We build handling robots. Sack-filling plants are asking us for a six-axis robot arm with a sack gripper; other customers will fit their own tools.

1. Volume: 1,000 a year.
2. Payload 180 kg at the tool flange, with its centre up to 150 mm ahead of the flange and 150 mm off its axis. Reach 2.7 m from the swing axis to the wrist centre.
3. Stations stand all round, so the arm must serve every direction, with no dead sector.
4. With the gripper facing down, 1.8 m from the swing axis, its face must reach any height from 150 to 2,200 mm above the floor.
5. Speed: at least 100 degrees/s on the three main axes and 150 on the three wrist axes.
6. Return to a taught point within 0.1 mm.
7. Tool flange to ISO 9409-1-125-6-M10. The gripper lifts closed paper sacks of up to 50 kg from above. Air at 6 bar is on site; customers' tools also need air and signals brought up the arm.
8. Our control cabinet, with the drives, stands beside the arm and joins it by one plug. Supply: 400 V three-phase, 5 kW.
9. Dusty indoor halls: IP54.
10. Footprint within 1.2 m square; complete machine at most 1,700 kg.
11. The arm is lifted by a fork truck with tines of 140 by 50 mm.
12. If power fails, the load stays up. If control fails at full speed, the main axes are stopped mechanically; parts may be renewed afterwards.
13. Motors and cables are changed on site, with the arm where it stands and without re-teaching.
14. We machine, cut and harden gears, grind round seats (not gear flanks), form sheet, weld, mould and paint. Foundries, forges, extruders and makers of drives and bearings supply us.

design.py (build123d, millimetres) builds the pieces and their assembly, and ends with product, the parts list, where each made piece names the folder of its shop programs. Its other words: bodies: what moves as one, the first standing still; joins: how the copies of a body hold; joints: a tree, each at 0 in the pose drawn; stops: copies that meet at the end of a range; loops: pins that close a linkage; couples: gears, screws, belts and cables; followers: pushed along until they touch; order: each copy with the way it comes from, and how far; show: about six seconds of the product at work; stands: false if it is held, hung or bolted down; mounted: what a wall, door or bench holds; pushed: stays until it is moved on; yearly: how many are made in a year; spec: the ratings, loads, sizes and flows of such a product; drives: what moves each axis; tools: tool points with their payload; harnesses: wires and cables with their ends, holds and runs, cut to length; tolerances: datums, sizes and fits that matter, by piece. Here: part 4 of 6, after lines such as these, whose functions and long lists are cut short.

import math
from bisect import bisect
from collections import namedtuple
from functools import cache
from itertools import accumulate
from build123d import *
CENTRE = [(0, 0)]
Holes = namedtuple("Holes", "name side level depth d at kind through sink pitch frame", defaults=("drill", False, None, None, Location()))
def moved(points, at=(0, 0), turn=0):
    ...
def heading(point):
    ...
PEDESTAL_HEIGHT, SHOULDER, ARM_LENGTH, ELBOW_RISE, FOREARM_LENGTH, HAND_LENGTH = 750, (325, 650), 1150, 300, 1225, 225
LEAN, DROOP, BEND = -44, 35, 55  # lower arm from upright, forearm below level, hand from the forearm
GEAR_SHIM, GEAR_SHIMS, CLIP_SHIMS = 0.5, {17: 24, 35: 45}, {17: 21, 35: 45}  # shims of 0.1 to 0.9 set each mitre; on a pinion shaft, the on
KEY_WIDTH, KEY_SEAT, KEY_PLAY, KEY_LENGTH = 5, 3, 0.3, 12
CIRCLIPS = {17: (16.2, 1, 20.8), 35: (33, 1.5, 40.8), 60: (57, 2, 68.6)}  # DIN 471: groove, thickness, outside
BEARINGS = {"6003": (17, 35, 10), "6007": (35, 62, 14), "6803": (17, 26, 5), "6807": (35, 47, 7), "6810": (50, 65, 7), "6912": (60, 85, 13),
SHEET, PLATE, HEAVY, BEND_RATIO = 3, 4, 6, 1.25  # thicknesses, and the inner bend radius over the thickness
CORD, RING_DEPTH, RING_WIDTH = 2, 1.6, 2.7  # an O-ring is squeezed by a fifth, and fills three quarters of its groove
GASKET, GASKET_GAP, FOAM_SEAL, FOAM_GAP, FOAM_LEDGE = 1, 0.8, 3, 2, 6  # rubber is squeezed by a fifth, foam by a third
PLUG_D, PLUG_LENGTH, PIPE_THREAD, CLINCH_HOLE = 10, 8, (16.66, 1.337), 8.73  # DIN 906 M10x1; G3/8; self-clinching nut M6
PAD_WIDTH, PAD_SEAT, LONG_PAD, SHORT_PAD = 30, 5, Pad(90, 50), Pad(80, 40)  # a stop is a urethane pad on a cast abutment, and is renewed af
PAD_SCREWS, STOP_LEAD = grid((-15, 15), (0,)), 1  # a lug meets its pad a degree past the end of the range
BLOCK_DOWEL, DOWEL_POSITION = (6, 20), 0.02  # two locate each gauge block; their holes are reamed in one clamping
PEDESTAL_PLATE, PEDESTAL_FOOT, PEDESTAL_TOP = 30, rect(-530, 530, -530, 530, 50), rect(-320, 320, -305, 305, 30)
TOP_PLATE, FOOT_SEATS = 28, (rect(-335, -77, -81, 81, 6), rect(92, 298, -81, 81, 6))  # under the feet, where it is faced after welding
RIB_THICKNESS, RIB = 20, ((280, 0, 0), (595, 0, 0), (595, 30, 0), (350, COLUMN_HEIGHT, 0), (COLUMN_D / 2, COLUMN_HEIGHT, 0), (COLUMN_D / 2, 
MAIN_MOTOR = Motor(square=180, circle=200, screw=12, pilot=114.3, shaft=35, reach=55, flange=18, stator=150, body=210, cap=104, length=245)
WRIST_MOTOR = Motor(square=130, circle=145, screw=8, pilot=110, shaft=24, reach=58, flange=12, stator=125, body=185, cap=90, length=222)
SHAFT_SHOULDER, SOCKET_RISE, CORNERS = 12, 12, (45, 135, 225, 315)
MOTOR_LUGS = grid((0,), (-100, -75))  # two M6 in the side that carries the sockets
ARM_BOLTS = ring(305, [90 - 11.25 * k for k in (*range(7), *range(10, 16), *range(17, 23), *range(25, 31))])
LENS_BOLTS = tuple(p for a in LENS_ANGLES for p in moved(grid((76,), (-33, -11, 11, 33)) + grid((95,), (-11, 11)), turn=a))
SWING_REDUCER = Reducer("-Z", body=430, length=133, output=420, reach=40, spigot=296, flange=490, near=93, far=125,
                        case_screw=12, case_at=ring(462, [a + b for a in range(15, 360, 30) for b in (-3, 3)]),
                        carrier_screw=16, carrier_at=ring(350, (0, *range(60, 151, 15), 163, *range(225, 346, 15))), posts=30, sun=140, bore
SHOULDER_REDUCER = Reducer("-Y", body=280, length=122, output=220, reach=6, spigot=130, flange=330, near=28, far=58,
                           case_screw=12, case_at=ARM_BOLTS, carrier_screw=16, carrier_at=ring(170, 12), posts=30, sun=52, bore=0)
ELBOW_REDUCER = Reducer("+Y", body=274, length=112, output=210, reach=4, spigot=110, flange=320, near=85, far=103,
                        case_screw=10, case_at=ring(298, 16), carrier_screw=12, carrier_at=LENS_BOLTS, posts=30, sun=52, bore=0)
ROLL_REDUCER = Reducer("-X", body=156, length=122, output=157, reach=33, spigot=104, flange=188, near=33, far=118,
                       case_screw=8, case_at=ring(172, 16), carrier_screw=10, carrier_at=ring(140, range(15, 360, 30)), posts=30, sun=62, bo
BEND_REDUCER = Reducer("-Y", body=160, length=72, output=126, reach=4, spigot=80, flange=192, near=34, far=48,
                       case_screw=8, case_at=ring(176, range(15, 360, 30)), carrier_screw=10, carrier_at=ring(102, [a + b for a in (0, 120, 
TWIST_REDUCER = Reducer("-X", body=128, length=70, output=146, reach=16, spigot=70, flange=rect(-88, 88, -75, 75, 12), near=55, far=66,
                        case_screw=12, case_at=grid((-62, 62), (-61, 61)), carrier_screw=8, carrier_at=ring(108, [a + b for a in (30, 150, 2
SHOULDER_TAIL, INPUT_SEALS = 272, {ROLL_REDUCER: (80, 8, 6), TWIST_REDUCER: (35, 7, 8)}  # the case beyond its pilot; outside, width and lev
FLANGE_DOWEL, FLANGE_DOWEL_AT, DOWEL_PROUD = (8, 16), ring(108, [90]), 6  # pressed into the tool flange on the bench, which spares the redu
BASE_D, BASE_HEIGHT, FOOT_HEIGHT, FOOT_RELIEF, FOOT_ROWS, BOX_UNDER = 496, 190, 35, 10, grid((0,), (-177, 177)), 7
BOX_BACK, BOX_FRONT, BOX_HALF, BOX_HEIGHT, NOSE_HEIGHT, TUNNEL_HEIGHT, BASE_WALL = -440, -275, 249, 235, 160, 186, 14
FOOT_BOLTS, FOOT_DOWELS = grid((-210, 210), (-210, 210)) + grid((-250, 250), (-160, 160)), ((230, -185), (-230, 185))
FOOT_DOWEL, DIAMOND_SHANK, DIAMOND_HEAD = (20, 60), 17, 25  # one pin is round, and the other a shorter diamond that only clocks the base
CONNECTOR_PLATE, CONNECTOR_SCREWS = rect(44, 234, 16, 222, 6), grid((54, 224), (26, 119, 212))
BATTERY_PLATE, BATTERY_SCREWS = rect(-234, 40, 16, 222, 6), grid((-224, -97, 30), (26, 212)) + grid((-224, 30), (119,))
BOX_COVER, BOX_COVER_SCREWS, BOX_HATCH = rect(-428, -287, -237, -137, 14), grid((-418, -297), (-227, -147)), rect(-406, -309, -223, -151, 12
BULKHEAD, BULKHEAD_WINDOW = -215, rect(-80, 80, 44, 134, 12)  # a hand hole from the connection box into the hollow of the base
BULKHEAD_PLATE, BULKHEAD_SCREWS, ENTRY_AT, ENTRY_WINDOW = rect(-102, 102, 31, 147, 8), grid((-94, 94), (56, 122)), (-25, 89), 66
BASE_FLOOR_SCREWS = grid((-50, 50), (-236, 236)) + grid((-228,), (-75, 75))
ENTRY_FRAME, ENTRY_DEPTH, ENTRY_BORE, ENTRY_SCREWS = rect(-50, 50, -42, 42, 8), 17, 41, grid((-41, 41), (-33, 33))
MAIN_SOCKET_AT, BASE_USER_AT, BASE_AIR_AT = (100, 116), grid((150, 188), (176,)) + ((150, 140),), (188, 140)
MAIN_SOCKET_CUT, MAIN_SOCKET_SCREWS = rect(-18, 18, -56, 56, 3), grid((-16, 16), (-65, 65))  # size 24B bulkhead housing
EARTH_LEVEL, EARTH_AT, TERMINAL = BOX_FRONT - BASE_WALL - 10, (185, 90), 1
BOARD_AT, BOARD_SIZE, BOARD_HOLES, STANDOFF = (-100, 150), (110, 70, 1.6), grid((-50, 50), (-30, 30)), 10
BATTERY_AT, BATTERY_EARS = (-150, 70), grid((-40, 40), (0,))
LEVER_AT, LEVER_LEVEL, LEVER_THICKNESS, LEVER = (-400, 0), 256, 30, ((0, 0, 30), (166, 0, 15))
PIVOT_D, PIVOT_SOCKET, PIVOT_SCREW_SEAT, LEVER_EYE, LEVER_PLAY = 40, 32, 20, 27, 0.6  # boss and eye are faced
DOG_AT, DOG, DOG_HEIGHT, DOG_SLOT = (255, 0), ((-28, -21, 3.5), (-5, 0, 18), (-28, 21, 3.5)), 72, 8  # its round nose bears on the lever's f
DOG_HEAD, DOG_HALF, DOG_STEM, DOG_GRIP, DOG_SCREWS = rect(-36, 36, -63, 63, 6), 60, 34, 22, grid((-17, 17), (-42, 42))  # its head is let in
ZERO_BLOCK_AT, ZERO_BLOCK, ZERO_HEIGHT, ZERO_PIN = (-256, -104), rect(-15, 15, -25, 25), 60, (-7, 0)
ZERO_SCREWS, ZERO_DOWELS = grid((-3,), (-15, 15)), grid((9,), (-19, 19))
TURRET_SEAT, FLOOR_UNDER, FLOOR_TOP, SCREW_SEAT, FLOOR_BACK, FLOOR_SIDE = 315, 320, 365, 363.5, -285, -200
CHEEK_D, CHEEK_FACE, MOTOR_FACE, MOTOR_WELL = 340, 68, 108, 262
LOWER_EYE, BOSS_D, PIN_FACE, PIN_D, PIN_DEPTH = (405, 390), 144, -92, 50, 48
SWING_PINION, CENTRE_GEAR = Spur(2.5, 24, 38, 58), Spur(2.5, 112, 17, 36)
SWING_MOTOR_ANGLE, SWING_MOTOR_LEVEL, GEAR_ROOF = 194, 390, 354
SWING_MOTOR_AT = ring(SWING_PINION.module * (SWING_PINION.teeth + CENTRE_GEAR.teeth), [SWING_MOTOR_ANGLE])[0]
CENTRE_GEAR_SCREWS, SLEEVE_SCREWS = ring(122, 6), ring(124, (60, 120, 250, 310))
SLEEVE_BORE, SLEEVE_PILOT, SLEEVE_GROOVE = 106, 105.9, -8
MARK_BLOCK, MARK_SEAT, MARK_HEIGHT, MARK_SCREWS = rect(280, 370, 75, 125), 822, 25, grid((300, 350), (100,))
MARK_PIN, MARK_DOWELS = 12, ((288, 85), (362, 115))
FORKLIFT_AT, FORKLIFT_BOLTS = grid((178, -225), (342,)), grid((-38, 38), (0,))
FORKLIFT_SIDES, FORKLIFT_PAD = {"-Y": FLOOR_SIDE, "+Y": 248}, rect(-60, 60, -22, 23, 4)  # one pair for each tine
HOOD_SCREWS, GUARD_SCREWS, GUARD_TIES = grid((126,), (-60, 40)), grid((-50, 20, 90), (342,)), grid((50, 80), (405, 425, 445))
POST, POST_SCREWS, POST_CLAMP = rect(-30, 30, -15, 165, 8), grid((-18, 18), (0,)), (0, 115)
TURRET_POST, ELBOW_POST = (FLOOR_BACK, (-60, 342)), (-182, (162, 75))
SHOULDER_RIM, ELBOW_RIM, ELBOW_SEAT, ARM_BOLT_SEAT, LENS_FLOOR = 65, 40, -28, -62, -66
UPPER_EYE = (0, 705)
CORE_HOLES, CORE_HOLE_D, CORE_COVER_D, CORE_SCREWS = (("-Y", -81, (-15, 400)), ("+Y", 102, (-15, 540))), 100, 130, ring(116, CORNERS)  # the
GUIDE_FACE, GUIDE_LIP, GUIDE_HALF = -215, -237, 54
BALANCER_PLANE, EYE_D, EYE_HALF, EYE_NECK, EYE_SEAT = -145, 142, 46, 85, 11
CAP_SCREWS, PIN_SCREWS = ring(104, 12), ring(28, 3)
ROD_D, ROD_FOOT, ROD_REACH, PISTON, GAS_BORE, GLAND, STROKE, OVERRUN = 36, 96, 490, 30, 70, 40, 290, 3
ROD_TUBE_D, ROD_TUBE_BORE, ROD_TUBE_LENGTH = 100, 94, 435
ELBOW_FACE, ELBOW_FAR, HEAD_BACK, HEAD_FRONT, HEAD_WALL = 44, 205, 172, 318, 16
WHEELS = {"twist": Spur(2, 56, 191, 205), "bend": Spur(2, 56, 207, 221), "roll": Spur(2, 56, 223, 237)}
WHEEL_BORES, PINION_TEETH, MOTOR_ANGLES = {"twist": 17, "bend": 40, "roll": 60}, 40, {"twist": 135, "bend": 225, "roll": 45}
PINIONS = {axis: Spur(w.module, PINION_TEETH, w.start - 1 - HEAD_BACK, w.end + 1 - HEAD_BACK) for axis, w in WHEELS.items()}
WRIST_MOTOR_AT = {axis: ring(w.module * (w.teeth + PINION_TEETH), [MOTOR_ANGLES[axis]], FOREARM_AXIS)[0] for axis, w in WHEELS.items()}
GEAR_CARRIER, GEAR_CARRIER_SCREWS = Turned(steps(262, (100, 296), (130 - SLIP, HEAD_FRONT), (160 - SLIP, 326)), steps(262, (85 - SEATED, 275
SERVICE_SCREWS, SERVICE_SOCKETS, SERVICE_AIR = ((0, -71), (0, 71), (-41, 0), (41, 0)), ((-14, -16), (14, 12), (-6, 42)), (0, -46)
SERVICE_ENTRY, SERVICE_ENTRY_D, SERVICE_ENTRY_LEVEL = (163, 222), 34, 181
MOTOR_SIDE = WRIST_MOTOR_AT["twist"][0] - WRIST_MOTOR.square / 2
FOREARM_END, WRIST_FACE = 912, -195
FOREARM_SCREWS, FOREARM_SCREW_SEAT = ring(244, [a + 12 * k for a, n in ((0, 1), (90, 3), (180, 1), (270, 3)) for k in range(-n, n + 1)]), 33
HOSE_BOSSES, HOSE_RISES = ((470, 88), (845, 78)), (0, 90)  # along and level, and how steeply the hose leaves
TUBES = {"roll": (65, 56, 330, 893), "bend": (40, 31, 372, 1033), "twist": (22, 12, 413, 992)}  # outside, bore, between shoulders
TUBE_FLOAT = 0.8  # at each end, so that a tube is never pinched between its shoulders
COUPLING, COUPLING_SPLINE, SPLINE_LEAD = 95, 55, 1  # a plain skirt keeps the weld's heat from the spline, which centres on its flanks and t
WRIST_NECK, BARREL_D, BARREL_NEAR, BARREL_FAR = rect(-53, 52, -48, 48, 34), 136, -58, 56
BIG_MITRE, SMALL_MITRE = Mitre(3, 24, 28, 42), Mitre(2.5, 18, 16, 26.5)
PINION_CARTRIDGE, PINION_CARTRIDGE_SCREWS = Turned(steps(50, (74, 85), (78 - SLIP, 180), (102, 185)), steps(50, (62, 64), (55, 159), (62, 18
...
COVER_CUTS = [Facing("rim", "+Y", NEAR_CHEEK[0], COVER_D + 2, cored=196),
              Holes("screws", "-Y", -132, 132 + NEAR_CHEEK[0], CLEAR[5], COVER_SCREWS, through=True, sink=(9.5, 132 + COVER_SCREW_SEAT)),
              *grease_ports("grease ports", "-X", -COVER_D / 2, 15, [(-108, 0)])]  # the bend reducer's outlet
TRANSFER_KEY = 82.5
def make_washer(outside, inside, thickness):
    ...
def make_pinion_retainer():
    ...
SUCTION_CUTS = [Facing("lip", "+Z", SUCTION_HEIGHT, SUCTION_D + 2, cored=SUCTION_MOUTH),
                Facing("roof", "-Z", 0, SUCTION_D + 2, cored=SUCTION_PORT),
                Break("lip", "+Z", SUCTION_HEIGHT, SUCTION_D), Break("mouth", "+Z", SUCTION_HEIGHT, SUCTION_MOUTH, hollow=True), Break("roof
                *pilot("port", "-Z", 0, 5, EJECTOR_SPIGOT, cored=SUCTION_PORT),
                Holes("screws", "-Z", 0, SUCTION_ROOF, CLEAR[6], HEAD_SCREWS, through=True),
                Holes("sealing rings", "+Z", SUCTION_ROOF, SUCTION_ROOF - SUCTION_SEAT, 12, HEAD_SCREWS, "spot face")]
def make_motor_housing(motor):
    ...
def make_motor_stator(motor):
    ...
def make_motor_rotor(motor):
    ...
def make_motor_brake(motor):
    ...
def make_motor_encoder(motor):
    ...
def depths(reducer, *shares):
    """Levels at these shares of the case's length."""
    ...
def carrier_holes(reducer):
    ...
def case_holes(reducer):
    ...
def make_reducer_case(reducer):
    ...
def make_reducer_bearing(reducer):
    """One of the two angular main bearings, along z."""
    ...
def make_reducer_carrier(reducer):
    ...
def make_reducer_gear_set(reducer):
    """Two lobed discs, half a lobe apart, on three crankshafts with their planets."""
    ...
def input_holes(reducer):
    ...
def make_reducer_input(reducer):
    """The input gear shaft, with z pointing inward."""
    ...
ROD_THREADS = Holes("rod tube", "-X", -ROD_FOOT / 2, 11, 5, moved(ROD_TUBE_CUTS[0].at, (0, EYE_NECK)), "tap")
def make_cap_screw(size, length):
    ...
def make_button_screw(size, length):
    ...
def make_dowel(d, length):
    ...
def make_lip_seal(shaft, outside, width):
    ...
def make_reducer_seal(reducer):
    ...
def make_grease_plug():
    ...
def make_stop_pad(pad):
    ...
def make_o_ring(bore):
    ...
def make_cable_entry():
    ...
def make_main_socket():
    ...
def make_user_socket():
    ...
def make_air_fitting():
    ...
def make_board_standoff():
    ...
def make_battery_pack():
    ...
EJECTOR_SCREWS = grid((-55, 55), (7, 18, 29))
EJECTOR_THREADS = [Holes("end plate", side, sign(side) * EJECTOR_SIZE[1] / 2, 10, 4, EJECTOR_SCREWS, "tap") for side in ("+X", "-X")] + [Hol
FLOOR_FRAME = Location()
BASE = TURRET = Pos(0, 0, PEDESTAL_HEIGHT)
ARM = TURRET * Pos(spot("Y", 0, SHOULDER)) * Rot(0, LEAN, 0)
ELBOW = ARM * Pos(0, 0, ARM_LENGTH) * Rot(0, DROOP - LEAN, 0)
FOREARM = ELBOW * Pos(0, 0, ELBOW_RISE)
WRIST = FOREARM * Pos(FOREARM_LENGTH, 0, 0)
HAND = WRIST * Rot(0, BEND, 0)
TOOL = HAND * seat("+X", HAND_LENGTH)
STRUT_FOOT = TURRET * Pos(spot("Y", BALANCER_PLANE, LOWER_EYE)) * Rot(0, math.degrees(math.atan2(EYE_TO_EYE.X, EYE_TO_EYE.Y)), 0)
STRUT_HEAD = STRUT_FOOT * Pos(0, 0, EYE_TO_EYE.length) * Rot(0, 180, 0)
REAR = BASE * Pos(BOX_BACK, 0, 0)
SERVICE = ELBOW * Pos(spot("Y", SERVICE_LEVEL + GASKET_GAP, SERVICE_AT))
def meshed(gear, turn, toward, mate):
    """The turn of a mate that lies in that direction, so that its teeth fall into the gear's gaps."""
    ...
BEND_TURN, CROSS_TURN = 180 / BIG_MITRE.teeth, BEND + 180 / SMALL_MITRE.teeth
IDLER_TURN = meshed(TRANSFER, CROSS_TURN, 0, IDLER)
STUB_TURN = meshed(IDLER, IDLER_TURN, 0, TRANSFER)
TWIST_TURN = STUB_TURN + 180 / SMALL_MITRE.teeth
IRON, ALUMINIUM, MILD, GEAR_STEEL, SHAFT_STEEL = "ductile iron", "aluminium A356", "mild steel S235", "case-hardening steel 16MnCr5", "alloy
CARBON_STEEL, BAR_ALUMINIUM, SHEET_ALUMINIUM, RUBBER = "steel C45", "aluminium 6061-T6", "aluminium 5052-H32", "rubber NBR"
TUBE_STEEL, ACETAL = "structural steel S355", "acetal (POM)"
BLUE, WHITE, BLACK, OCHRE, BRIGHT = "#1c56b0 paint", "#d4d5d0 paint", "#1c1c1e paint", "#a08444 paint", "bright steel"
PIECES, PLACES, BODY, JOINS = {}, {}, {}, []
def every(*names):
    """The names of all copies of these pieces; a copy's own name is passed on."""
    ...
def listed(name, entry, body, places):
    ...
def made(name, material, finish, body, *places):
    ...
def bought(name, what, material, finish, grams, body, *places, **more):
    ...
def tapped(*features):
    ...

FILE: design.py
def stud(d, pitch, start, end, male=True):
    return [{"male": male, "d": d, "pitch": pitch, "from": [0, 0, start], "to": [0, 0, end]}]


SCREWS = {}


def screws(name, size, length, body, frame, side, level, points, finish="blackened steel", standard="ISO4762"):
    SCREWS[name] = size, length
    return listed(name, {"bought": f"{standard} M{size}x{length}", "finish": finish}, body, [frame * seat(side, level, p) for p in points])


def pressed(copy, into):
    JOINS.append([copy, into, "press"])


def dowels(name, size, into, frame, level, points):
    copies = listed(name, {"bought": "ISO2338 {}x{}".format(*size)}, BODY[into], [frame * seat("+Z", level, p) for p in points])
    for copy in copies:
        pressed(copy, into)
    return copies


def bearing(number, shaft, housing, place, push_fit=False, clamped=False):
    """Both rings of a bearing, each on its seat; the outer ring is pressed in, or a push fit, and the inner ring pressed on, or clamped."""
    bore, outside, width = BEARINGS[number]
    kind = f"spherical roller bearing {number} W33" if number[0] == "2" else f"deep groove ball bearing {number}" + "-2RS" * (number in ("6803", "6807")) + " C3" * (number == "6003")
    rings = [bought(f"Bearing {number} {which} ring", f"{kind}, {bore} x {outside} x {width}", "bearing steel", "ground steel", round(weight * (outside ** 2 - bore ** 2) * width), BODY[on], place)[0]
             for which, on, weight in (("inner", shaft, 0.0014), ("outer", housing, 0.003))]
    if not clamped:
        pressed(rings[0], shaft)
    if not push_fit:
        pressed(rings[1], housing)
    return rings


def gear_shim(d, body, place):
    """The shim between a mitre gear and its bearing; place is the bearing's face."""
    return bought(f"Gear shim {d}", f"shim ring DIN 988 {d} x {GEAR_SHIMS[d]} x {GEAR_SHIM}", "steel", BRIGHT, round((GEAR_SHIMS[d] ** 2 - d ** 2) / 324, 1), body, place * Pos(0, 0, -GEAR_SHIM))


def lip_seal(shaft, outside, width, housing, place):
    seal = bought(f"Lip seal {shaft}x{outside}", f"rotary shaft seal {shaft} x {outside} x {width}, type A, nbr", RUBBER, "black rubber", round(0.4 * shaft), BODY[housing], place)
    pressed(seal[0], housing)
    return seal


def circlip(shaft, on, place):
    clip = bought(f"Circlip {shaft}", f"shaft circlip DIN 471 {shaft} x {CIRCLIPS[shaft][1]}", "spring steel", "blackened steel", round(shaft ** 2 / 280), BODY[on], place, flexible=True)
    JOINS.append([clip[0], on, "snap"])
    return clip


def key(length, d, middle, on, frame):
    copy = bought(f"Key 5x{length}", f"parallel key DIN6885 A 5 x 5 x {length}, steel C45", CARBON_STEEL, BRIGHT, 0.18 * length, BODY[on], frame * Pos(d / 2 - KEY_SEAT, 0, middle) * Rot(0, 90, 0))
    pressed(copy[0], on)
    return copy


def gear_retainer(body, place):
    return made("Gear retainer", SHAFT_STEEL, "blackened steel", body, place), screws("Gear retainer screw, thread lock", 6, 12, body, place, "+Z", SHEET, CENTRE)


def plugs(cuts, name, body, frame):
    places = [frame * f.frame * seat(f.side, f.level, p) for f in cuts if f.name == name and f.kind == "tap" for p in f.at]
    return bought("Grease plug" if "grease" in name else "Blanking plug", "taper screw plug DIN906 M10x1, steel, hexagon socket 5", MILD, "blackened steel", 4, body, *places, threads=stud(PLUG_D, 1, 0, -PLUG_LENGTH))


def o_ring(d, body, *places):
    return listed(f"O ring {int(d)}", {"bought": f"ORING {int(d)}x{CORD}", "material": RUBBER}, body, places)


def pilot_rings(cuts, name, body, frame):
    """The O-rings in the steps of these pilots."""
    step = next(f for f in cuts if f.name == f"{name} seal")
    return o_ring(round(step.shape - 2 * RING_WIDTH), body, *(frame * seat(step.side, step.level - sign(step.side) * RING_DEPTH / 2, p) for p in step.at))


def stop_pads(body, frame, seats, pad):
    """Each pad's place, copy and screws."""
    what = f"buffer pad {pad.length} x {PAD_WIDTH} x {pad.thickness}, polyurethane 95 Shore A, with two steel bushes for M6"
    return [(frame * place, bought(f"Stop pad {pad.length}", what, "TPU", "black rubber", round(0.035 * pad.length * pad.thickness), body, frame * place),
             screws("Pad screw, thread lock", 6, 16, body, frame * place, "+Z", PAD_SEAT, PAD_SCREWS)) for place in seats]


MOTORS, CLAMPED = {}, {}

def servo(axis, motor, body, frame, shaft_turn=0):
    """A servo motor with its four screws; frame is its flange."""
    size, rating, kilos = ("Main", "4.4 kW, 28.4 N m at 18 A, peak 71 N m at 45 A", 21) if motor is MAIN_MOTOR else ("Wrist", "1.8 kW, 11.5 N m at 7.2 A, peak 28.7 N m at 18 A", 9.5)
    what = f"AC servo motor 400 V {rating}, wound for 4000 rpm, with 24 V holding brake {'60' if motor is MAIN_MOTOR else '19.6'} N m and absolute encoder"
    part = lambda name, material, finish, share, on=body, place=frame, **more: bought(f"{size} motor {name}", what, material, finish, round(1000 * kilos * share), on, place, **more)[0]
    MOTORS[axis] = dict(frame=frame, motor=motor, parts=[
        part("housing", "aluminium", BLACK, 0.26, threads=tapped(Holes("lugs", "+X", motor.square / 2, 11, 6, MOTOR_LUGS, "tap"))),
        part("stator", "electrical steel", "copper", 0.35),
        part("rotor", "steel", BRIGHT, 0.23, f"{axis} rotor", frame * Rot(0, 0, shaft_turn), threads=tapped(Holes("end", "+Z", motor.reach, 22, 8, CENTRE, "tap"))),
        part("brake", "steel", "zinc steel", 0.14), part("encoder", "aluminium", BLACK, 0.02)],
        screws=screws(f"{size} motor screw", motor.screw, 35 if motor is MAIN_MOTOR else 25, body, frame, "-Z", -motor.flange, motor_bolts(motor)))


def motor_pinion(axis, gear, screw_length):
    place, body, end = PLACES[MOTORS[axis]["parts"][2].rpartition("-")[0]][-1], f"{axis} rotor", pinion_end(gear, MOTORS[axis]["motor"])
    MOTORS[axis]["pinion"] = [made(f"{axis.title()} pinion", GEAR_STEEL, BRIGHT, body, place), made("Pinion retainer", SHAFT_STEEL, "blackened steel", body, place * Pos(0, 0, end)),
                              screws(f"{axis.title()} pinion screw, thread lock", 8, screw_length, body, place, "+Z", end + LARGE_WASHER[2], CENTRE, standard="ISO7380" if axis == "swing" else "ISO4762")]


REDUCERS = {}
REDUCER_PARTS = "case", "carrier", "input", "gear set", "main bearing", "seal", "end cover"
REDUCER_KILOS = {"swing": (34, 68, 7.7, 14, 2.5, 0.23), "shoulder": (15, 19, 2.1, 9.2, 1.3, 0.11, 1.7), "elbow": (11.7, 16, 1.7, 8.2, 1.2, 0.1),
                 "roll": (7.4, 7.5, 1.9, 1.4, 0.3, 0.027), "bend": (2.9, 3.4, 0.57, 1.8, 0.25, 0.023, 0.33), "twist": (3.6, 3.7, 0.26, 0.86, 0.13, 0.012)}


def cycloidal(axis, reducer, rating, frame, case, carrier, shaft, finish="grey steel", turn=0):
    """A reducer, bought to the robot maker's drawing; frame is the middle of its output face, and case, carrier and shaft are bodies."""
    what, side = f"cycloidal reducer {rating}, with angular main bearings", reducer.side
    start, first, second = depths(reducer, 0, 0.24, 0.6)
    kilos = dict(zip(REDUCER_PARTS, REDUCER_KILOS[axis]))
    part = lambda name, body, *places, look=BRIGHT, material="alloy steel", **more: bought(f"{axis.title()} reducer {name}", what, material, look, round(1000 * kilos[name]), body, *places, **more)
    REDUCERS[axis] = [*part("case", case, frame, look=finish, threads=tapped(case_holes(reducer))),
                      *part("carrier", carrier, frame, look=finish, threads=tapped(carrier_holes(reducer))),
                      *part("input", shaft, frame * seat(side, 0, turn=turn), threads=tapped(*input_holes(reducer))),
                      *part("gear set", carrier, frame),
                      *part("main bearing", case, frame * seat(side, first) * Rot(180, 0, 0), frame * seat(side, second), look="ground steel"),
                      *part("seal", case, frame * seat(side, start), look="black rubber", material=RUBBER),
                      *(part("end cover", case, frame) if "end cover" in kilos else [])]
    if reducer in INPUT_SEALS:
        outside, width, level = INPUT_SEALS[reducer]
        REDUCERS[axis] += bought(f"{axis.title()} reducer input seal", what, RUBBER, "black rubber", round(0.4 * reducer.sun), carrier, frame * seat(side, sign(side) * level))


def clamp(name, body, frame):
    side, level, at, turn = CLAMPS[name]
    place, bore = frame * seat(side, level, at, turn), OTHER_CLAMP_BORES.get(name, CLAMP_BORE)
    CLAMPED[name] = dict(place=place, bore=bore, clamp=bought(f"Harness clamp {bore}", f"two-hole cable clamp {bore} mm, rubber-lined steel", "steel", "zinc steel", 60 + bore, body, place),
                         screws=screws(*(("Guide clamp screw, thread lock", 6, 12) if "guide" in name else ("Clamp screw, thread lock", 6, 10)), body, place, "+Z", SHEET, CLAMP_EARS, "zinc steel"))


def hose_clip(body, place):
    return (place, bought("Hose clip", "P-clip 6 mm, band 12 wide, rubber-lined steel, M6", "steel", "zinc steel", 6, body, place),
            screws("Clamp screw, thread lock", 6, 10, body, place, "+Z", SHEET, CENTRE))


def services(body, frame, side, level, sockets, air):
    return (bought("User socket", "circular panel socket with cap, removable crimp contacts, M20x1.5, 30 V 2 A", "aluminium", "grey steel", 45, body, *(frame * seat(side, level, p) for p in sockets), threads=stud(20, 1.5, 0, -10))
            + bought("Air fitting", "bulkhead fitting M20x1.5, G3/8 port to 12 mm push-in tube, 10 bar", "brass", "nickel", 65, body, frame * seat(side, level, air),
                     threads=stud(20, 1.5, 0, -8) + stud(*PIPE_THREAD, AIR_PORT, AIR_PORT - 11, male=False)))


# Screws are of class 12.9. Plugs, and screws whose holes run through into grease, go in with thread sealant.
# Pedestal; fillet welds. The four seats in its top are faced in one clamping, and drilled, after welding.
made("Pedestal foot", MILD, WHITE, "base", FLOOR_FRAME)
made("Pedestal column", MILD, WHITE, "base", Pos(0, 0, PEDESTAL_PLATE))
made("Pedestal rib", MILD, WHITE, "base", *(Rot(0, 0, a) * seat("-Y", RIB_THICKNESS / 2, (0, PEDESTAL_PLATE)) for a in CORNERS))
made("Pedestal top", MILD, WHITE, "base", BASE * Pos(0, 0, -TOP_PLATE))
JOINS += [[a, b, "weld"] for a in every("Pedestal rib", "Pedestal column") for b in every("Pedestal foot", "Pedestal column", "Pedestal top") if a != b]
dowels("Foot dowel", FOOT_DOWEL, "Pedestal top-1", BASE, -TOP_PLATE, FOOT_DOWELS[:1])
pressed(*made("Diamond pin", SHAFT_STEEL, BRIGHT, "base", BASE * seat("+Z", 0, FOOT_DOWELS[1], heading(FOOT_DOWELS[1]))), "Pedestal top-1")

# Base
made("Base", IRON, BLUE, "base", BASE)
BASE_PLUGS, BASE_GREASE, RINGS = plugs(BASE_CUTS, "tooling holes", "base", BASE), plugs(BASE_CUTS, "grease ports", "base", BASE), {}
screws("Earth screw", 6, 12, "base", BASE, "-X", EARTH_LEVEL - TERMINAL, [EARTH_AT], "zinc steel")
listed("Foot washer", {"bought": "ISO7089 M20"}, "base", [BASE * seat("+Z", FOOT_HEIGHT, p) for p in FOOT_BOLTS])
screws("Foot bolt", 20, 65, "base", BASE, "+Z", FOOT_HEIGHT + 3, FOOT_BOLTS)
made("Connector plate", MILD, BLUE, "base", REAR)
made("Battery plate", MILD, BLUE, "base", REAR)
for name in ("Connector", "Battery"):
    JOINS.append([*made(f"{name} gasket", "foam", "#2a2a2a foam", "base", REAR), f"{name} plate-1", "glue"])
screws("Rear plate screw", 6, 12, "base", REAR, "-X", -PLATE, CONNECTOR_SCREWS + BATTERY_SCREWS, "zinc steel")
bought("Main socket", "heavy-duty bulkhead socket 24B, modular insert, 500 V, 50 A main and 20 A wrist contacts, with leads", "aluminium", "grey steel", 480, "base", REAR * seat("-X", -PLATE, MAIN_SOCKET_AT))
screws("Main socket screw", 4, 8, "base", REAR, "-X", -PLATE - 4, moved(MAIN_SOCKET_SCREWS, MAIN_SOCKET_AT), "zinc steel")
BASE_SERVICES = services("base", REAR, "-X", -PLATE, BASE_USER_AT, BASE_AIR_AT)
bought("Board standoff", "hexagon standoff M3 x 10, male-female, brass", "brass", "brass", 2, "base", *(REAR * seat("+X", 0, p) for p in moved(BOARD_HOLES, BOARD_AT)),
       threads=stud(3, 0.5, 0, -PLATE) + tapped(Holes("screw", "+Z", STANDOFF, 6, 3, CENTRE, "tap")))
made("Encoder board", "FR4", "green", "base", REAR * seat("+X", STANDOFF, BOARD_AT))
BOARD_SCREWS = screws("Board screw", 3, 6, "base", REAR, "+X", STANDOFF + BOARD_SIZE[2], moved(BOARD_HOLES, BOARD_AT), "zinc steel")
bought("Battery pack", "encoder backup battery, lithium thionyl chloride 3.6 V 8 Ah, with leads", "ABS", "dark grey plastic", 75, "base", REAR * seat("+X", 0, BATTERY_AT))
BATTERY_PACK_SCREWS = screws("Board screw", 3, 6, "base", REAR, "+X", 2, moved(BATTERY_EARS, BATTERY_AT))
made("Stop lever", SHAFT_STEEL, BLUE, "stop lever", BASE * seat("+Z", LEVER_LEVEL + 0.1, LEVER_AT))
made("Lever pivot", CARBON_STEEL, "zinc steel", "base", BASE * seat("+Z", LEVER_LEVEL, LEVER_AT))
screws("Pivot screw", 12, 70, "base", BASE, "+Z", LEVER_LEVEL + PIVOT_SCREW_SEAT, [LEVER_AT])
LEVER_STOPS = stop_pads("base", BASE, LEVER_SEATS, SHORT_PAD)
made("Zero block", MILD, BLACK, "base", BASE * seat("+Z", BASE_HEIGHT, ZERO_BLOCK_AT))
ZERO_PINS = dowels("Block dowel", BLOCK_DOWEL, "Base-1", BASE, BASE_HEIGHT - BLOCK_DOWEL[1] / 2, moved(ZERO_DOWELS, ZERO_BLOCK_AT))
screws("Zero block screw", 8, 60, "base", BASE, "+Z", BASE_HEIGHT + ZERO_HEIGHT - 12, moved(ZERO_SCREWS, ZERO_BLOCK_AT))
SLEEVE_SEAL = lip_seal(100, 120, 12, "Base-1", BASE * Pos(0, 0, 166))
bought("Cable entry", "split cable entry frame IP54, with gasket and a slit grommet for each cable", "PA6", "black plastic", 130, "base", BASE * seat("-X", BULKHEAD - PLATE, ENTRY_AT))
screws("Cable entry screw", 5, 25, "base", BASE, "-X", BULKHEAD - PLATE - ENTRY_DEPTH, moved(ENTRY_SCREWS, ENTRY_AT), "zinc steel")
for plate, gasket, place in (("Bulkhead plate", "Bulkhead gasket", BASE * Pos(BULKHEAD, 0, 0)), ("Box cover", "Box cover gasket", BASE * Pos(0, 0, BOX_HEIGHT))):
    JOINS.append([*made(gasket, "foam", "#2a2a2a foam", "base", place), *made(plate, MILD, BLUE, "base", place), "glue"])
screws("Bulkhead screw", 5, 12, "base", BASE, "-X", BULKHEAD - PLATE, BULKHEAD_SCREWS, "zinc steel")
screws("Box cover screw", 5, 10, "base", BASE, "+Z", BOX_HEIGHT + SHEET, BOX_COVER_SCREWS, standard="ISO7380")
made("Base floor", MILD, "zinc steel", "base", BASE * Pos(0, 0, FOOT_RELIEF))
screws("Floor screw", 5, 10, "base", BASE, "-Z", FOOT_RELIEF - SHEET, BASE_FLOOR_SCREWS, standard="ISO7380")

# Swing axis and turret
SWING_FACE = TURRET * Pos(0, 0, TURRET_SEAT)
cycloidal("swing", SWING_REDUCER, "with hollow input, 35.6 to 1, 4900 N m", SWING_FACE, "base", "turret", "centre gear", BLUE)
RINGS["swing case"] = pilot_rings(BASE_CUTS, "reducer pilot", "base", BASE)
screws("Swing case screw", 12, 55, "base", SWING_FACE, "+Z", -SWING_REDUCER.near, SWING_REDUCER.case_at, BLUE)
made("Centre gear", GEAR_STEEL, BRIGHT, "centre gear", SWING_FACE)
screws("Centre gear screw", 8, 30, "centre gear", SWING_FACE, "+Z", CENTRE_GEAR.end - 10, CENTRE_GEAR_SCREWS)
made("Turret", IRON, BLUE, "turret", TURRET)
screws("Swing carrier screw", 16, 75, "turret", TURRET, "+Z", SCREW_SEAT, SWING_REDUCER.carrier_at)
TURRET_GREASE = plugs(TURRET_CUTS, "grease ports", "turret", TURRET)
RINGS["sleeve"] = o_ring(SLEEVE_BORE - 2 * RING_DEPTH, "turret", TURRET * Pos(0, 0, FLOOR_TOP + SLEEVE_GROOVE + RING_WIDTH / 2))
RINGS.update({name: pilot_rings(TURRET_CUTS, f"{name} pilot", "turret", TURRET) for name in ("swing", "swing motor", "shoulder", "shoulder motor")})
made("Cable sleeve", CARBON_STEEL, BRIGHT, "turret", TURRET * Pos(0, 0, FLOOR_TOP))
screws("Sleeve screw", 6, 16, "turret", TURRET, "+Z", FLOOR_TOP + 6, SLEEVE_SCREWS)
pressed(*made("Sleeve liner", ACETAL, "white plastic", "turret", TURRET * Pos(0, 0, FLOOR_TOP)), "Cable sleeve-1")
servo("swing", MAIN_MOTOR, "turret", TURRET * seat("-Z", SWING_MOTOR_LEVEL, SWING_MOTOR_AT, 270), 270 - meshed(CENTRE_GEAR, 0, SWING_MOTOR_ANGLE, SWING_PINION))
motor_pinion("swing", SWING_PINION, 25)
made("Stop dog", SHAFT_STEEL, BLUE, "turret", TURRET * seat("+Z", FLOOR_UNDER + DOG_SLOT - DOG_HEIGHT, DOG_AT))
screws("Dog screw", 16, 60, "turret", TURRET, "-Z", FLOOR_UNDER + DOG_SLOT - DOG_GRIP, moved(DOG_SCREWS, DOG_AT))
made("Mark block", MILD, BLUE, "turret", TURRET * Pos(0, 0, MARK_SEAT))
MARK_PINS = dowels("Block dowel", BLOCK_DOWEL, "Turret-1", TURRET, MARK_SEAT - BLOCK_DOWEL[1] / 2, MARK_DOWELS)
screws("Mark block screw", 8, 30, "turret", TURRET, "+Z", MARK_SEAT + MARK_HEIGHT - 9, MARK_SCREWS, BLUE)
made("Forklift bracket", IRON, OCHRE, "turret", *(TURRET * Pos(spot("Y", level, at)) * Rot(0, 0, 90 + 90 * sign(side)) for side, level in FORKLIFT_SIDES.items() for at in FORKLIFT_AT))
for name, entry, level in (("Forklift washer", "ISO7089 M20", -24), ("Forklift bolt", "ISO4017 M20x55", -27)):
    listed(name, {"bought": entry, "finish": "zinc steel"}, "turret", [place * seat("-Y", level, p, 30) for place in PLACES["Forklift bracket"] for p in FORKLIFT_BOLTS])
made("Cable hood", MILD, BLACK, "turret", TURRET)
HOOD_FIXING = screws("Hood screw, thread lock", 6, 12, "turret", TURRET, "+Z", FLOOR_TOP + PLATE, HOOD_SCREWS, "zinc steel")
made("Side guard", MILD, BLACK, "turret", TURRET)
SIDE_FIXING = screws("Guard screw, thread lock", 6, 16, "turret", TURRET, "-Y", FLOOR_SIDE - HEAVY, GUARD_SCREWS, "zinc steel")
POST_FIXING = {}
for body, frame, (level, at) in (("turret", TURRET, TURRET_POST), ("elbow", ELBOW, ELBOW_POST)):
    POST_FIXING[body] = made("Harness post", MILD, BLACK, body, frame * Pos(spot("X", level, at))), screws("Post screw, thread lock", 6, 16, body, frame, "-X", level - HEAVY, moved(POST_SCREWS, at), "zinc steel")
for name in ("wing", "post", "guard rear", "guard front"):
    clamp(name, "turret", TURRET)

# Shoulder and lower arm
cycloidal("shoulder", SHOULDER_REDUCER, "185 to 1, 4900 N m", TURRET * Pos(spot("Y", CHEEK_FACE, SHOULDER)), "lower arm", "turret", "shoulder rotor", turn=180)
PLACES["Shoulder reducer case"] = [ARM * Pos(0, CHEEK_FACE, 0)]  # the case is the output, and turns with the arm
screws("Shoulder carrier screw", 16, 50, "turret", TURRET, "+Y", MOTOR_FACE - 17, moved(SHOULDER_REDUCER.carrier_at, SHOULDER))
servo("shoulder", MAIN_MOTOR, "turret", TURRET * seat("-Y", MOTOR_FACE, SHOULDER, 180))
ARM_STOPS = stop_pads("turret", TURRET, SHOULDER_SEATS, LONG_PAD)
made("Lower arm", IRON, BLUE, "lower arm", ARM)
screws("Shoulder case screw", 12, 100, "lower arm", ARM, "-Y", ARM_BOLT_SEAT, ARM_BOLTS, BLUE)
ARM_GREASE, ELBOW_STOPS = [copy for name in ("grease ports", "tooling holes") for copy in plugs(ARM_CUTS, name, "lower arm", ARM)], stop_pads("lower arm", ARM, ELBOW_SEATS, SHORT_PAD)
RINGS["shoulder case"], RINGS["elbow"] = (pilot_rings(ARM_CUTS, f"{name} pilot", "lower arm", ARM) for name in ("shoulder", "elbow"))
CORE_COVERS = [(made("Core cover", MILD, BLUE, "lower arm", ARM * seat(side, level, at)), screws("Core cover screw", 4, 10, "lower arm", ARM, side, level, moved(CORE_SCREWS, at), BLUE)) for side, level, at in CORE_HOLES]
made("Cable guide", MILD, BLACK, "lower arm", ARM)
for nut in listed("Clinch nut", {"bought": "CLINCH M6"}, "lower arm", [ARM * seat("+Y", GUIDE_FACE + PLATE, p) for p in GUIDE_NUTS]):
    pressed(nut, "Cable guide-1")
screws("Guide screw", 8, 75, "lower arm", ARM, "-Y", GUIDE_FACE, moved(PIN_SCREWS, UPPER_EYE))
for name in ("guide low", "guide high"):
    clamp(name, "lower arm", ARM)

GAS_SPRING, PIN_END, EYES = f"nitrogen gas spring 36/92, stroke {STROKE}, 18 kN, with filling valve", PIN_FACE - 65, []
for body, frame, at, half, eye_frame, cap in (("turret", TURRET, LOWER_EYE, "balancer rod", STRUT_FOOT, "Lower eye cap"), ("lower arm", ARM, UPPER_EYE, "balancer cylinder", STRUT_HEAD, "Upper eye cap")):
    (pin,), (eye,) = made("Balancer pin", SHAFT_STEEL, BRIGHT, body, frame * seat("-Y", PIN_FACE, at)), made("Balancer eye", IRON, BLUE, half, eye_frame)
    pressed(pin, f"{body.capitalize()}-1")
    made(cap, BAR_ALUMINIUM, BLUE, half, eye_frame * seat("-Y", -EYE_HALF))
    EYES.append(dict(bearing=bearing("22210", pin, eye, eye_frame * seat("-Y", EYE_SEAT)), seal=lip_seal(60, 80, 8, eye, eye_frame * seat("-Y", EYE_HALF)),
                     plugs=plugs(EYE_CUTS, "grease ports", half, eye_frame), screws=screws("Eye cap screw", 5, 12, half, eye_frame, "-Y", -EYE_HALF - 4, CAP_SCREWS, BLUE)))
CAP_SEAL = lip_seal(60, 80, 8, "Upper eye cap-1", STRUT_HEAD * seat("+Y", -EYE_HALF - 8))
bought("Gas spring rod", GAS_SPRING, "steel", "chrome", 5800, "balancer rod", STRUT_FOOT, threads=stud(24, 2, EYE_NECK, EYE_NECK - 25) + tapped(ROD_THREADS))
bought("Gas spring cylinder", GAS_SPRING, "steel", BLUE, 13000, "balancer cylinder", STRUT_HEAD, threads=stud(24, 2, EYE_NECK, EYE_NECK - 25))
made("Rod tube", MILD, BLUE, "balancer rod", STRUT_FOOT * Pos(0, 0, EYE_NECK))
ROD_TUBE_FIXING = screws("Rod tube screw, thread lock", 5, 10, "balancer rod", STRUT_FOOT, "-X", -ROD_TUBE_D / 2, ROD_THREADS.at, BLUE)
made("Pin plate", CARBON_STEEL, BRIGHT, "turret", TURRET * seat("-Y", PIN_END, LOWER_EYE))
screws("Pin plate screw", 8, 25, "turret", TURRET, "-Y", PIN_END - 8, moved(PIN_SCREWS, LOWER_EYE))
made("Guide post", CARBON_STEEL, "zinc steel", "lower arm", ARM * seat("-Y", PIN_END, UPPER_EYE))

# Elbow
cycloidal("elbow", ELBOW_REDUCER, "185 to 1, 4400 N m", ARM * Pos(spot("Y", ELBOW_SEAT, ELBOW_AT)), "elbow", "lower arm", "elbow rotor", turn=180 + LEAN - DROOP)
PLACES["Elbow reducer case"] = [ELBOW * Pos(0, ELBOW_SEAT, 0)]
screws("Elbow carrier screw", 12, 60, "lower arm", ARM, "-Y", LENS_FLOOR, moved(LENS_BOLTS, ELBOW_AT), BLUE)
screws("Elbow case screw", 10, 40, "elbow", ELBOW, "-Y", ELBOW_SEAT + ELBOW_REDUCER.near, ELBOW_REDUCER.case_at)
made("Elbow housing", ALUMINIUM, BLUE, "elbow", ELBOW)
servo("elbow", MAIN_MOTOR, "elbow", ELBOW * seat("-Y", MOTOR_FACE, turn=180))
ELBOW_GREASE, HEAD_GREASE, HEAD_VENT = (plugs(ELBOW_CUTS, name, "elbow", ELBOW) for name in ("reducer grease ports", "grease ports", "grease vent"))
RINGS["elbow case"], RINGS["elbow motor"], RINGS["gear carrier"] = (pilot_rings(ELBOW_CUTS, name, "elbow", ELBOW) for name in ("reducer pilot", "elbow motor pilot", "gear carrier bore"))
RINGS.update({f"{axis} motor": [copy] for axis, copy in zip(WRIST_MOTOR_AT, pilot_rings(ELBOW_CUTS, "wrist motor pilots", "elbow", ELBOW))})
pressed(*bought("Cable grommet", "slit multi-hole cable grommet IP54 for a 34 mm hole, bores 12, 7.6, 5.2 and 5", RUBBER, "black rubber", 21, "elbow", ELBOW * seat("-X", SERVICE_ENTRY_LEVEL, SERVICE_ENTRY)), "Elbow housing-1")
made("Service gasket", RUBBER, "black rubber", "elbow", SERVICE * Pos(0, -GASKET_GAP, 0))
made("Service plate", MILD, BLUE, "elbow", SERVICE)
screws("Service plate screw", 5, 12, "elbow", SERVICE, "+Y", PLATE, SERVICE_SCREWS, "zinc steel")
ELBOW_SERVICES = services("elbow", SERVICE, "+Y", PLATE, SERVICE_SOCKETS, SERVICE_AIR)
bought("Hose fitting", "push-in fitting G3/8, 6 mm tube, short, 10 bar", "brass", "nickel", 22, "elbow", SERVICE * seat("+Y", PLATE + AIR_PORT, SERVICE_AIR), threads=stud(*PIPE_THREAD, 0, -8))
made("Motor guard", MILD, "#38383b paint", "elbow", ELBOW)
made("Cable bracket", MILD, BLACK, "elbow", ELBOW)
MOTOR_FIXING = screws("Guard screw, thread lock", 6, 16, "elbow", ELBOW, "-Y", MOTOR_SIDE - HEAVY, motor_lugs("twist") + motor_lugs("bend"))
for name in ("bracket", "elbow post"):
    clamp(name, "elbow", ELBOW)

# Wrist motors, gear nest and drive tubes
NEST, WHEEL_KEYS = FOREARM * seat("+X", 0), {}
made("Gear carrier", CARBON_STEEL, BRIGHT, "elbow", NEST)
screws("Gear carrier screw", 6, 20, "elbow", FOREARM, "+X", 326, GEAR_CARRIER_SCREWS)
for axis, facing, length in (("roll", 270, 30), ("bend", 180, 25), ("twist", 180, 25)):
    servo(axis, WRIST_MOTOR, "elbow", ELBOW * seat("+X", HEAD_BACK, WRIST_MOTOR_AT[axis], facing), meshed(WHEELS[axis], 0, MOTOR_ANGLES[axis], PINIONS[axis]) - facing)
    motor_pinion(axis, PINIONS[axis], length)
    (shaft,), (gear,) = (made(f"{axis.title()} {kind}", SHAFT_STEEL if kind == "spindle" else GEAR_STEEL, BRIGHT, f"{axis} shaft", NEST) for kind in ("spindle", "wheel"))
    pressed(gear, shaft)
    WHEEL_KEYS[axis] = key(KEY_LENGTH, WHEEL_BORES[axis], (WHEELS[axis].start + WHEELS[axis].end) / 2, shaft, NEST)
    start = TUBES[axis][2] + TUBE_FLOAT + COUPLING
    (middle,) = made(f"{axis.title()} tube", TUBE_STEEL, "blackened steel", f"{axis} shaft", NEST * Pos(0, 0, start))
    ends = made(f"{axis.title()} coupling", GEAR_STEEL, "blackened steel", f"{axis} shaft", NEST * seat("-Z", start), NEST * seat("+Z", start + tube_length(axis)))
    JOINS += [[coupling, middle, "weld"] for coupling in ends]
NEST_BEARINGS = {axis: [bearing(number, f"{axis.title()} spindle-1", housing, NEST * Pos(0, 0, level), axis != "roll") for level in levels]
                 for axis, number, housing, levels in (("roll", "6912", "Gear carrier-1", (262, 300)), ("bend", "6807", "Roll spindle-1", (255, 360)), ("twist", "6803", "Bend spindle-1", (236, 404)))}
NEST_CLIPS = {axis: circlip(d, f"{axis.title()} spindle-1", NEST * Pos(0, 0, level)) for axis, d, level in (("roll", 60, 313), ("bend", 35, 367), ("twist", 17, 409))}
NEST_SEAL = lip_seal(60, 85, 8, "Gear carrier-1", FOREARM * seat("-X", 325))

# Forearm and roll axis
made("Forearm", ALUMINIUM, BLUE, "elbow", FOREARM)
bought("Forearm washer", "hardened washer ISO 7092 M10, 10.5 x 18 x 1.6, 300 HV", "steel", BLUE, 2.1, "elbow", *(FOREARM * seat("+X", FOREARM_SCREW_SEAT, p) for p in FOREARM_SCREWS))
screws("Forearm screw", 10, 35, "elbow", FOREARM, "+X", FOREARM_SCREW_SEAT + 1.6, FOREARM_SCREWS, BLUE)  # tightened to 45 N m, which is 170 MPa on the aluminium
ROLL_GREASE = plugs(FOREARM_CUTS, "grease ports", "elbow", FOREARM)

ROLL_SEAL, RINGS["roll case"] = lip_seal(ROLL_REDUCER.sun, 120, 12, "Forearm-1", FOREARM * seat("+X", FOREARM_END - 18)), pilot_rings(FOREARM_CUTS, "reducer pilot", "elbow", FOREARM)
HOSE_CLIPS = [hose_clip("elbow", FOREARM * seat("+Y", level, (along, 0), 180 + rise)) for (along, level), rise in zip(HOSE_BOSSES, HOSE_RISES)]
cycloidal("roll", ROLL_REDUCER, "with hollow input, 81 to 1, 1000 N m", WRIST * Pos(WRIST_FACE, 0, 0), "elbow", "wrist", "roll shaft", BLUE)
screws("Roll case screw", 8, 100, "elbow", WRIST, "+X", WRIST_FACE - ROLL_REDUCER.near, ROLL_REDUCER.case_at, BLUE)

# Wrist body
BACKWARD, BEND_INPUT = WRIST * seat("-X", 0), WRIST * seat("-Y", 0, turn=BEND_TURN)
made("Wrist body", IRON, BLUE, "wrist", WRIST)
WRIST_GREASE, RINGS["roll"] = plugs(WRIST_CUTS, "grease ports", "wrist", WRIST), pilot_rings(WRIST_CUTS, "roll pilot", "wrist", WRIST)
screws("Roll carrier screw", 10, 40, "wrist", WRIST, "+X", WRIST_SCREW_SEAT, ROLL_REDUCER.carrier_at, BLUE)
made("Pinion cartridge", CARBON_STEEL, BRIGHT, "wrist", BACKWARD)
screws("Pinion cartridge screw", 5, 12, "wrist", WRIST, "-X", -185, PINION_CARTRIDGE_SCREWS)
for axis in ("bend", "twist"):
    made(f"{axis.title()} pinion shaft", SHAFT_STEEL, BRIGHT, f"{axis} shaft", BACKWARD)
PINION_BEARINGS = {axis: [bearing(number, f"{axis.title()} pinion shaft-1", housing, BACKWARD * Pos(0, 0, level), True) for number, level in seats]
                   for axis, housing, *seats in (("bend", "Pinion cartridge-1", ("6007", 50), ("6007", 159)), ("twist", "Bend pinion shaft-1", ("6003", 28), ("6803", 224)))}
PINION_SHIMS = {axis: gear_shim(d, f"{axis} shaft", BACKWARD * Pos(0, 0, level)) for axis, d, level in (("bend", 35, 50), ("twist", 17, 28))}
PINION_CLIPS = {axis: [bought(f"Clip shim {d}", f"precision shim ring {d} x {CLIP_SHIMS[d]} x {GEAR_SHIM}", "steel", BRIGHT, round((CLIP_SHIMS[d] ** 2 - d ** 2) / 324, 1), f"{axis} shaft", BACKWARD * Pos(0, 0, level)),
                       circlip(d, f"{axis.title()} pinion shaft-1", BACKWARD * Pos(0, 0, level + GEAR_SHIM))] for axis, d, level in (("bend", 35, 173), ("twist", 17, 229))}
PINION_SEALS = {"bend": lip_seal(35, 62, 7, "Pinion cartridge-1", BACKWARD * seat("-Z", 185)), "twist": lip_seal(17, 28, 7, "Bend pinion shaft-1", BACKWARD * seat("-Z", 46))}
cycloidal("bend", BEND_REDUCER, "81 to 1, 1000 N m", WRIST * Pos(0, BARREL_NEAR, 0), "hand", "wrist", "bend input", turn=BEND_TURN)
PLACES["Bend reducer case"] = [HAND * Pos(0, BARREL_NEAR, 0)]
screws("Bend carrier screw", 10, 70, "wrist", WRIST, "-Y", BARREL_NEAR - carrier_holes(BEND_REDUCER).depth, BEND_REDUCER.carrier_at)  # this face takes liquid gasket, round the screws too
made("Bend mitre gear", GEAR_STEEL, BRIGHT, "bend input", BEND_INPUT)
made("Bend gear shim", MILD, BRIGHT, "bend input", BEND_INPUT * Pos(0, 0, BEND_GEAR.outside[-1][1]))
BEND_RETAINER = gear_retainer("bend input", BEND_INPUT * seat("-Z", BIG_MITRE.front))

# Fork and twist axis
TWIST_INPUT, MITRE_SETS = HAND * seat("+X", STUB_AT[0], turn=TWIST_TURN), []
made("Wrist fork", IRON, BLUE, "hand", HAND)
screws("Bend case screw", 8, 30, "hand", HAND, "-Y", BARREL_NEAR - BEND_REDUCER.far, BEND_REDUCER.case_at)
FORK_GREASE = plugs(FORK_CUTS, "grease ports", "hand", HAND)
HOSE_CLIPS.append(hose_clip("hand", HAND * seat("-Z", -FORK_HALF, FORK_CLIP, 130)))
RINGS["bend case"], RINGS["twist case"] = (pilot_rings(FORK_CUTS, name, "hand", HAND) for name in ("bend reducer bore", "twist pilot"))
made("Wrist cover gasket", RUBBER, "black rubber", "hand", HAND * Pos(0, NEAR_CHEEK[0] - GASKET, 0))
made("Wrist cover", ALUMINIUM, BLUE, "hand", HAND * Pos(0, -GASKET_GAP, 0))
screws("Wrist cover screw", 5, 40, "hand", HAND, "-Y", COVER_SCREW_SEAT - GASKET_GAP, COVER_SCREWS, BLUE)
COVER_GREASE = plugs(COVER_CUTS, "grease ports", "hand", PLACES["Wrist cover"][0])
for body, at, shaft_turn in (("cross shaft", CARTRIDGES[0], CROSS_TURN), ("stub shaft", STUB_AT, STUB_TURN)):
    frame = HAND * seat("+Y", 0, at, shaft_turn)
    (housing,), (shaft,) = made("Mitre cartridge", CARBON_STEEL, BRIGHT, "hand", HAND * seat("+Y", 0, at)), made("Mitre shaft", SHAFT_STEEL, BRIGHT, body, frame)
    MITRE_SETS.append(dict(housing=[housing], shaft=[shaft], bearings=[bearing("6003", shaft, housing, frame * Pos(0, 0, level), level > 30) for level in (30, 66)],
                           shim=gear_shim(17, body, frame * Pos(0, 0, 30)), spacer=made("Bearing spacer", CARBON_STEEL, BRIGHT, body, frame),
                           key=key(KEY_LENGTH, 17, TRANSFER_KEY, shaft, frame), gear=made("Transfer gear", GEAR_STEEL, BRIGHT, body, frame),
                           retainer=gear_retainer(body, frame * Pos(0, 0, TRANSFER.end))))
    screws("Mitre cartridge screw", 6, 16, "hand", HAND, "+Y", 76, moved(CARTRIDGE_SCREWS, at))
SUPPORT_BEARING, SUPPORT_SEAL = bearing("6810", "Mitre cartridge-1", "Wrist body-1", WRIST * seat("-Y", BARREL_FAR - 7)), lip_seal(CARTRIDGE_D, 65, 7, "Wrist body-1", WRIST * seat("-Y", BARREL_FAR))
RINGS["cross cartridge"] = o_ring(CARTRIDGE_D - 2 * RING_DEPTH, "hand", HAND * seat("+Y", CARTRIDGE_GROOVE + RING_WIDTH / 2))
made("Idler pin", SHAFT_STEEL, BRIGHT, "hand", HAND * seat("+Y", 0, IDLER_AT))
pressed("Idler pin-1", "Wrist fork-1")
made("Idler gear", GEAR_STEEL, BRIGHT, "idler", HAND * seat("+Y", 0, IDLER_AT, IDLER_TURN))
IDLER_BEARING = bearing("6003", "Idler pin-1", "Idler gear-1", HAND * seat("+Y", 80, IDLER_AT), clamped=True)
IDLER_RETAINER = gear_retainer("hand", HAND * seat("+Y", IDLER.end, IDLER_AT))
made("Gear cover gasket", RUBBER, "black rubber", "hand", HAND * Pos(0, FAR_CHEEK[1], 0))
made("Gear cover", SHEET_ALUMINIUM, BLUE, "hand", HAND * Pos(0, FAR_CHEEK[1] + GASKET_GAP, 0))
screws("Gear cover screw", 5, 12, "hand", HAND, "+Y", FAR_CHEEK[1] + GASKET_GAP + GEAR_COVER_THICKNESS, GEAR_COVER_SCREWS, BLUE)
cycloidal("twist", TWIST_REDUCER, "57 to 1, 620 N m", HAND * Pos(HAND_LENGTH - FLANGE_THICKNESS, 0, 0), "hand", "flange", "twist input", BLUE, TWIST_TURN)
screws("Twist case screw", 12, 30, "hand", HAND, "+X", HAND_LENGTH - FLANGE_THICKNESS - TWIST_REDUCER.near, TWIST_REDUCER.case_at, BLUE)
made("Twist mitre gear", GEAR_STEEL, BRIGHT, "twist input", TWIST_INPUT)
made("Twist gear shim", MILD, BRIGHT, "twist input", TWIST_INPUT * Pos(0, 0, TWIST_GEAR.outside[-1][1]))
TWIST_RETAINER = gear_retainer("twist input", TWIST_INPUT * seat("-Z", SMALL_MITRE.front))

# Flange and gripper
EJECTOR = TOOL * Pos(0, 0, ADAPTER_SIZE[0] + EJECTOR_PLATE_THICKNESS)
SUCTION = EJECTOR * Pos(0, 0, EJECTOR_SIZE[0])
pressed(*listed("Flange dowel", {"bought": "ISO2338 {}x{}".format(*FLANGE_DOWEL)}, "flange", [TOOL * seat("+Z", -FLANGE_THICKNESS - DOWEL_PROUD, FLANGE_DOWEL_AT[0])]), "Tool flange-1")
made("Tool flange", CARBON_STEEL, "#b5a642 zinc steel", "flange", TOOL)
screws("Flange screw", 8, 25, "flange", TOOL, "+Z", -9, TWIST_REDUCER.carrier_at)
made("Gripper adapter", MILD, "zinc steel", "flange", TOOL)
screws("Adapter screw", 10, 16, "flange", TOOL, "+Z", ADAPTER_WALL, ADAPTER_SCREWS, "zinc steel")  # short in the grip, these go in with thread lock
bought("Ejector body", "multi-stage vacuum ejector with swivel inlet, 6 bar, -75 kPa", "aluminium", "#d8d4d0 paint", 2200, "flange", EJECTOR, threads=tapped(*EJECTOR_THREADS))
bought("Ejector end", "multi-stage vacuum ejector with swivel inlet, 6 bar, -75 kPa", "aluminium", "#b8303c paint", 110, "flange", EJECTOR, EJECTOR * Rot(0, 0, 180))
EJECTOR_FIXING = [screws("Ejector end screw", 4, 10, "flange", place, "+X", EJECTOR_SIZE[1] / 2 + 3, EJECTOR_SCREWS, "zinc steel") for place in PLACES["Ejector end"]]
made("Ejector plate", SHEET_ALUMINIUM, "aluminium", "flange", EJECTOR)
screws("Ejector plate screw", 5, 12, "flange", EJECTOR, "-Z", -EJECTOR_PLATE_THICKNESS, EJECTOR_PLATE_SCREWS, "zinc steel")
made("Suction head", ALUMINIUM, "aluminium", "flange", SUCTION)
RINGS["suction port"] = pilot_rings(SUCTION_CUTS, "port", "flange", SUCTION)
bought("Sealing ring", "flat sealing ring DIN 7603 6 x 10 x 1, copper, for M6", "copper", "copper", 0.4, "flange", *(SUCTION * seat("+Z", SUCTION_SEAT, p) for p in HEAD_SCREWS))
screws("Suction head screw", 6, 75, "flange", SUCTION, "+Z", SUCTION_SEAT + SEALING_RING[2], HEAD_SCREWS, "zinc steel")
made("Foam ring", "foam", "#4a403c foam", "flange", SUCTION * Pos(0, 0, SUCTION_HEIGHT))
JOINS.append(["Foam ring-1", "Suction head-1", "glue"])

if __name__ == "__main__":
    assembly = Compound(children=[
        PLACES["Pedestal foot"][0] * make_pedestal_foot(),  # Pedestal foot-1
        PLACES["Pedestal column"][0] * make_pedestal_column(),  # Pedestal column-1
        *[place * make_pedestal_rib() for place in PLACES["Pedestal rib"]],  # Pedestal rib
        PLACES["Pedestal top"][0] * make_pedestal_top(),  # Pedestal top-1
        PLACES["Foot dowel"][0] * make_dowel(*FOOT_DOWEL),  # Foot dowel-1
        PLACES["Diamond pin"][0] * make_diamond_pin(),  # Diamond pin-1
        PLACES["Base"][0] * make_base(),  # Base-1
        *[place * make_grease_plug() for place in PLACES["Blanking plug"]],  # Blanking plug
        *[place * make_grease_plug() for place in PLACES["Grease plug"]],  # Grease plug
        PLACES["Earth screw"][0] * make_cap_screw(*SCREWS["Earth screw"]),  # Earth screw-1
        *[place * make_washer(37, 21, 3) for place in PLACES["Foot washer"]],  # Foot washer
        *[place * make_cap_screw(*SCREWS["Foot bolt"]) for place in PLACES["Foot bolt"]],  # Foot bolt
        PLACES["Connector plate"][0] * make_connector_plate(),  # Connector plate-1
        PLACES["Battery plate"][0] * make_battery_plate(),  # Battery plate-1
        PLACES["Connector gasket"][0] * make_connector_gasket(),  # Connector gasket-1
        PLACES["Battery gasket"][0] * make_battery_gasket(),  # Battery gasket-1
        *[place * make_cap_screw(*SCREWS["Rear plate screw"]) for place in PLACES["Rear plate screw"]],  # Rear plate screw
        PLACES["Main socket"][0] * make_main_socket(),  # Main socket-1
        *[place * make_cap_screw(*SCREWS["Main socket screw"]) for place in PLACES["Main socket screw"]],  # Main socket screw
        *[place * make_user_socket() for place in PLACES["User socket"]],  # User socket
        *[place * make_air_fitting() for place in PLACES["Air fitting"]],  # Air fitting
        *[place * make_board_standoff() for place in PLACES["Board standoff"]],  # Board standoff
        PLACES["Encoder board"][0] * make_encoder_board(),  # Encoder board-1
        *[place * make_cap_screw(*SCREWS["Board screw"]) for place in PLACES["Board screw"]],  # Board screw
        PLACES["Battery pack"][0] * make_battery_pack(),  # Battery pack-1
        PLACES["Stop lever"][0] * make_stop_lever(),  # Stop lever-1
        PLACES["Lever pivot"][0] * make_lever_pivot(),  # Lever pivot-1
        PLACES["Pivot screw"][0] * make_cap_screw(*SCREWS["Pivot screw"]),  # Pivot screw-1
        *[place * make_stop_pad(SHORT_PAD) for place in PLACES["Stop pad 80"]],  # Stop pad 80
        *[place * make_cap_screw(*SCREWS["Pad screw, thread lock"]) for place in PLACES["Pad screw, thread lock"]],  # Pad screw, thread lock
        PLACES["Zero block"][0] * make_zero_block(),  # Zero block-1
        *[place * make_dowel(*BLOCK_DOWEL) for place in PLACES["Block dowel"]],  # Block dowel
        *[place * make_cap_screw(*SCREWS["Zero block screw"]) for place in PLACES["Zero block screw"]],  # Zero block screw
        PLACES["Lip seal 100x120"][0] * make_lip_seal(100, 120, 12),  # Lip seal 100x120-1
        PLACES["Cable entry"][0] * make_cable_entry(),  # Cable entry-1
        *[place * make_cap_screw(*SCREWS["Cable entry screw"]) for place in PLACES["Cable entry screw"]],  # Cable entry screw
        PLACES["Bulkhead gasket"][0] * make_bulkhead_gasket(),  # Bulkhead gasket-1
        PLACES["Bulkhead plate"][0] * make_bulkhead_plate(),  # Bulkhead plate-1
        PLACES["Box cover gasket"][0] * make_box_cover_gasket(),  # Box cover gasket-1
        PLACES["Box cover"][0] * make_box_cover(),  # Box cover-1
        *[place * make_cap_screw(*SCREWS["Bulkhead screw"]) for place in PLACES["Bulkhead screw"]],  # Bulkhead screw
        *[place * make_button_screw(*SCREWS["Box cover screw"]) for place in PLACES["Box cover screw"]],  # Box cover screw
        PLACES["Base floor"][0] * make_base_floor(),  # Base floor-1
        *[place * make_button_screw(*SCREWS["Floor screw"]) for place in PLACES["Floor screw"]],  # Floor screw

        PLACES["Swing reducer case"][0] * make_reducer_case(SWING_REDUCER),  # Swing reducer case-1
        PLACES["Swing reducer carrier"][0] * make_reducer_carrier(SWING_REDUCER),  # Swing reducer carrier-1
        PLACES["Swing reducer input"][0] * make_reducer_input(SWING_REDUCER),  # Swing reducer input-1
        PLACES["Swing reducer gear set"][0] * make_reducer_gear_set(SWING_REDUCER),  # Swing reducer gear set-1
        *[place * make_reducer_bearing(SWING_REDUCER) for place in PLACES["Swing reducer main bearing"]],  # Swing reducer main bearing
        PLACES["Swing reducer seal"][0] * make_reducer_seal(SWING_REDUCER),  # Swing reducer seal-1
        PLACES["O ring 430"][0] * make_o_ring(430),  # O ring 430-1
        *[place * make_cap_screw(*SCREWS["Swing case screw"]) for place in PLACES["Swing case screw"]],  # Swing case screw
        PLACES["Centre gear"][0] * make_centre_gear(),  # Centre gear-1
        *[place * make_cap_screw(*SCREWS["Centre gear screw"]) for place in PLACES["Centre gear screw"]],  # Centre gear screw
        PLACES["Turret"][0] * make_turret(),  # Turret-1
        *[place * make_cap_screw(*SCREWS["Swing carrier screw"]) for place in PLACES["Swing carrier screw"]],  # Swing carrier screw
        PLACES["O ring 102"][0] * make_o_ring(102),  # O ring 102-1
        PLACES["O ring 296"][0] * make_o_ring(296),  # O ring 296-1
        *[place * make_o_ring(114) for place in PLACES["O ring 114"]],  # O ring 114
        *[place * make_o_ring(130) for place in PLACES["O ring 130"]],  # O ring 130
        PLACES["Cable sleeve"][0] * make_cable_sleeve(),  # Cable sleeve-1
        PLACES["Sleeve liner"][0] * make_sleeve_liner(),  # Sleeve liner-1
        *[place * make_cap_screw(*SCREWS["Sleeve screw"]) for place in PLACES["Sleeve screw"]],  # Sleeve screw
        *[place * make_motor_housing(MAIN_MOTOR) for place in PLACES["Main motor housing"]],  # Main motor housing
        *[place * make_motor_stator(MAIN_MOTOR) for place in PLACES["Main motor stator"]],  # Main motor stator
        *[place * make_motor_rotor(MAIN_MOTOR) for place in PLACES["Main motor rotor"]],  # Main motor rotor
        *[place * make_motor_brake(MAIN_MOTOR) for place in PLACES["Main motor brake"]],  # Main motor brake
        *[place * make_motor_encoder(MAIN_MOTOR) for place in PLACES["Main motor encoder"]],  # Main motor encoder
        *[place * make_cap_screw(*SCREWS["Main motor screw"]) for place in PLACES["Main motor screw"]],  # Main motor screw
        PLACES["Swing pinion"][0] * make_swing_pinion(),  # Swing pinion-1
        *[place * make_pinion_retainer() for place in PLACES["Pinion retainer"]],  # Pinion retainer
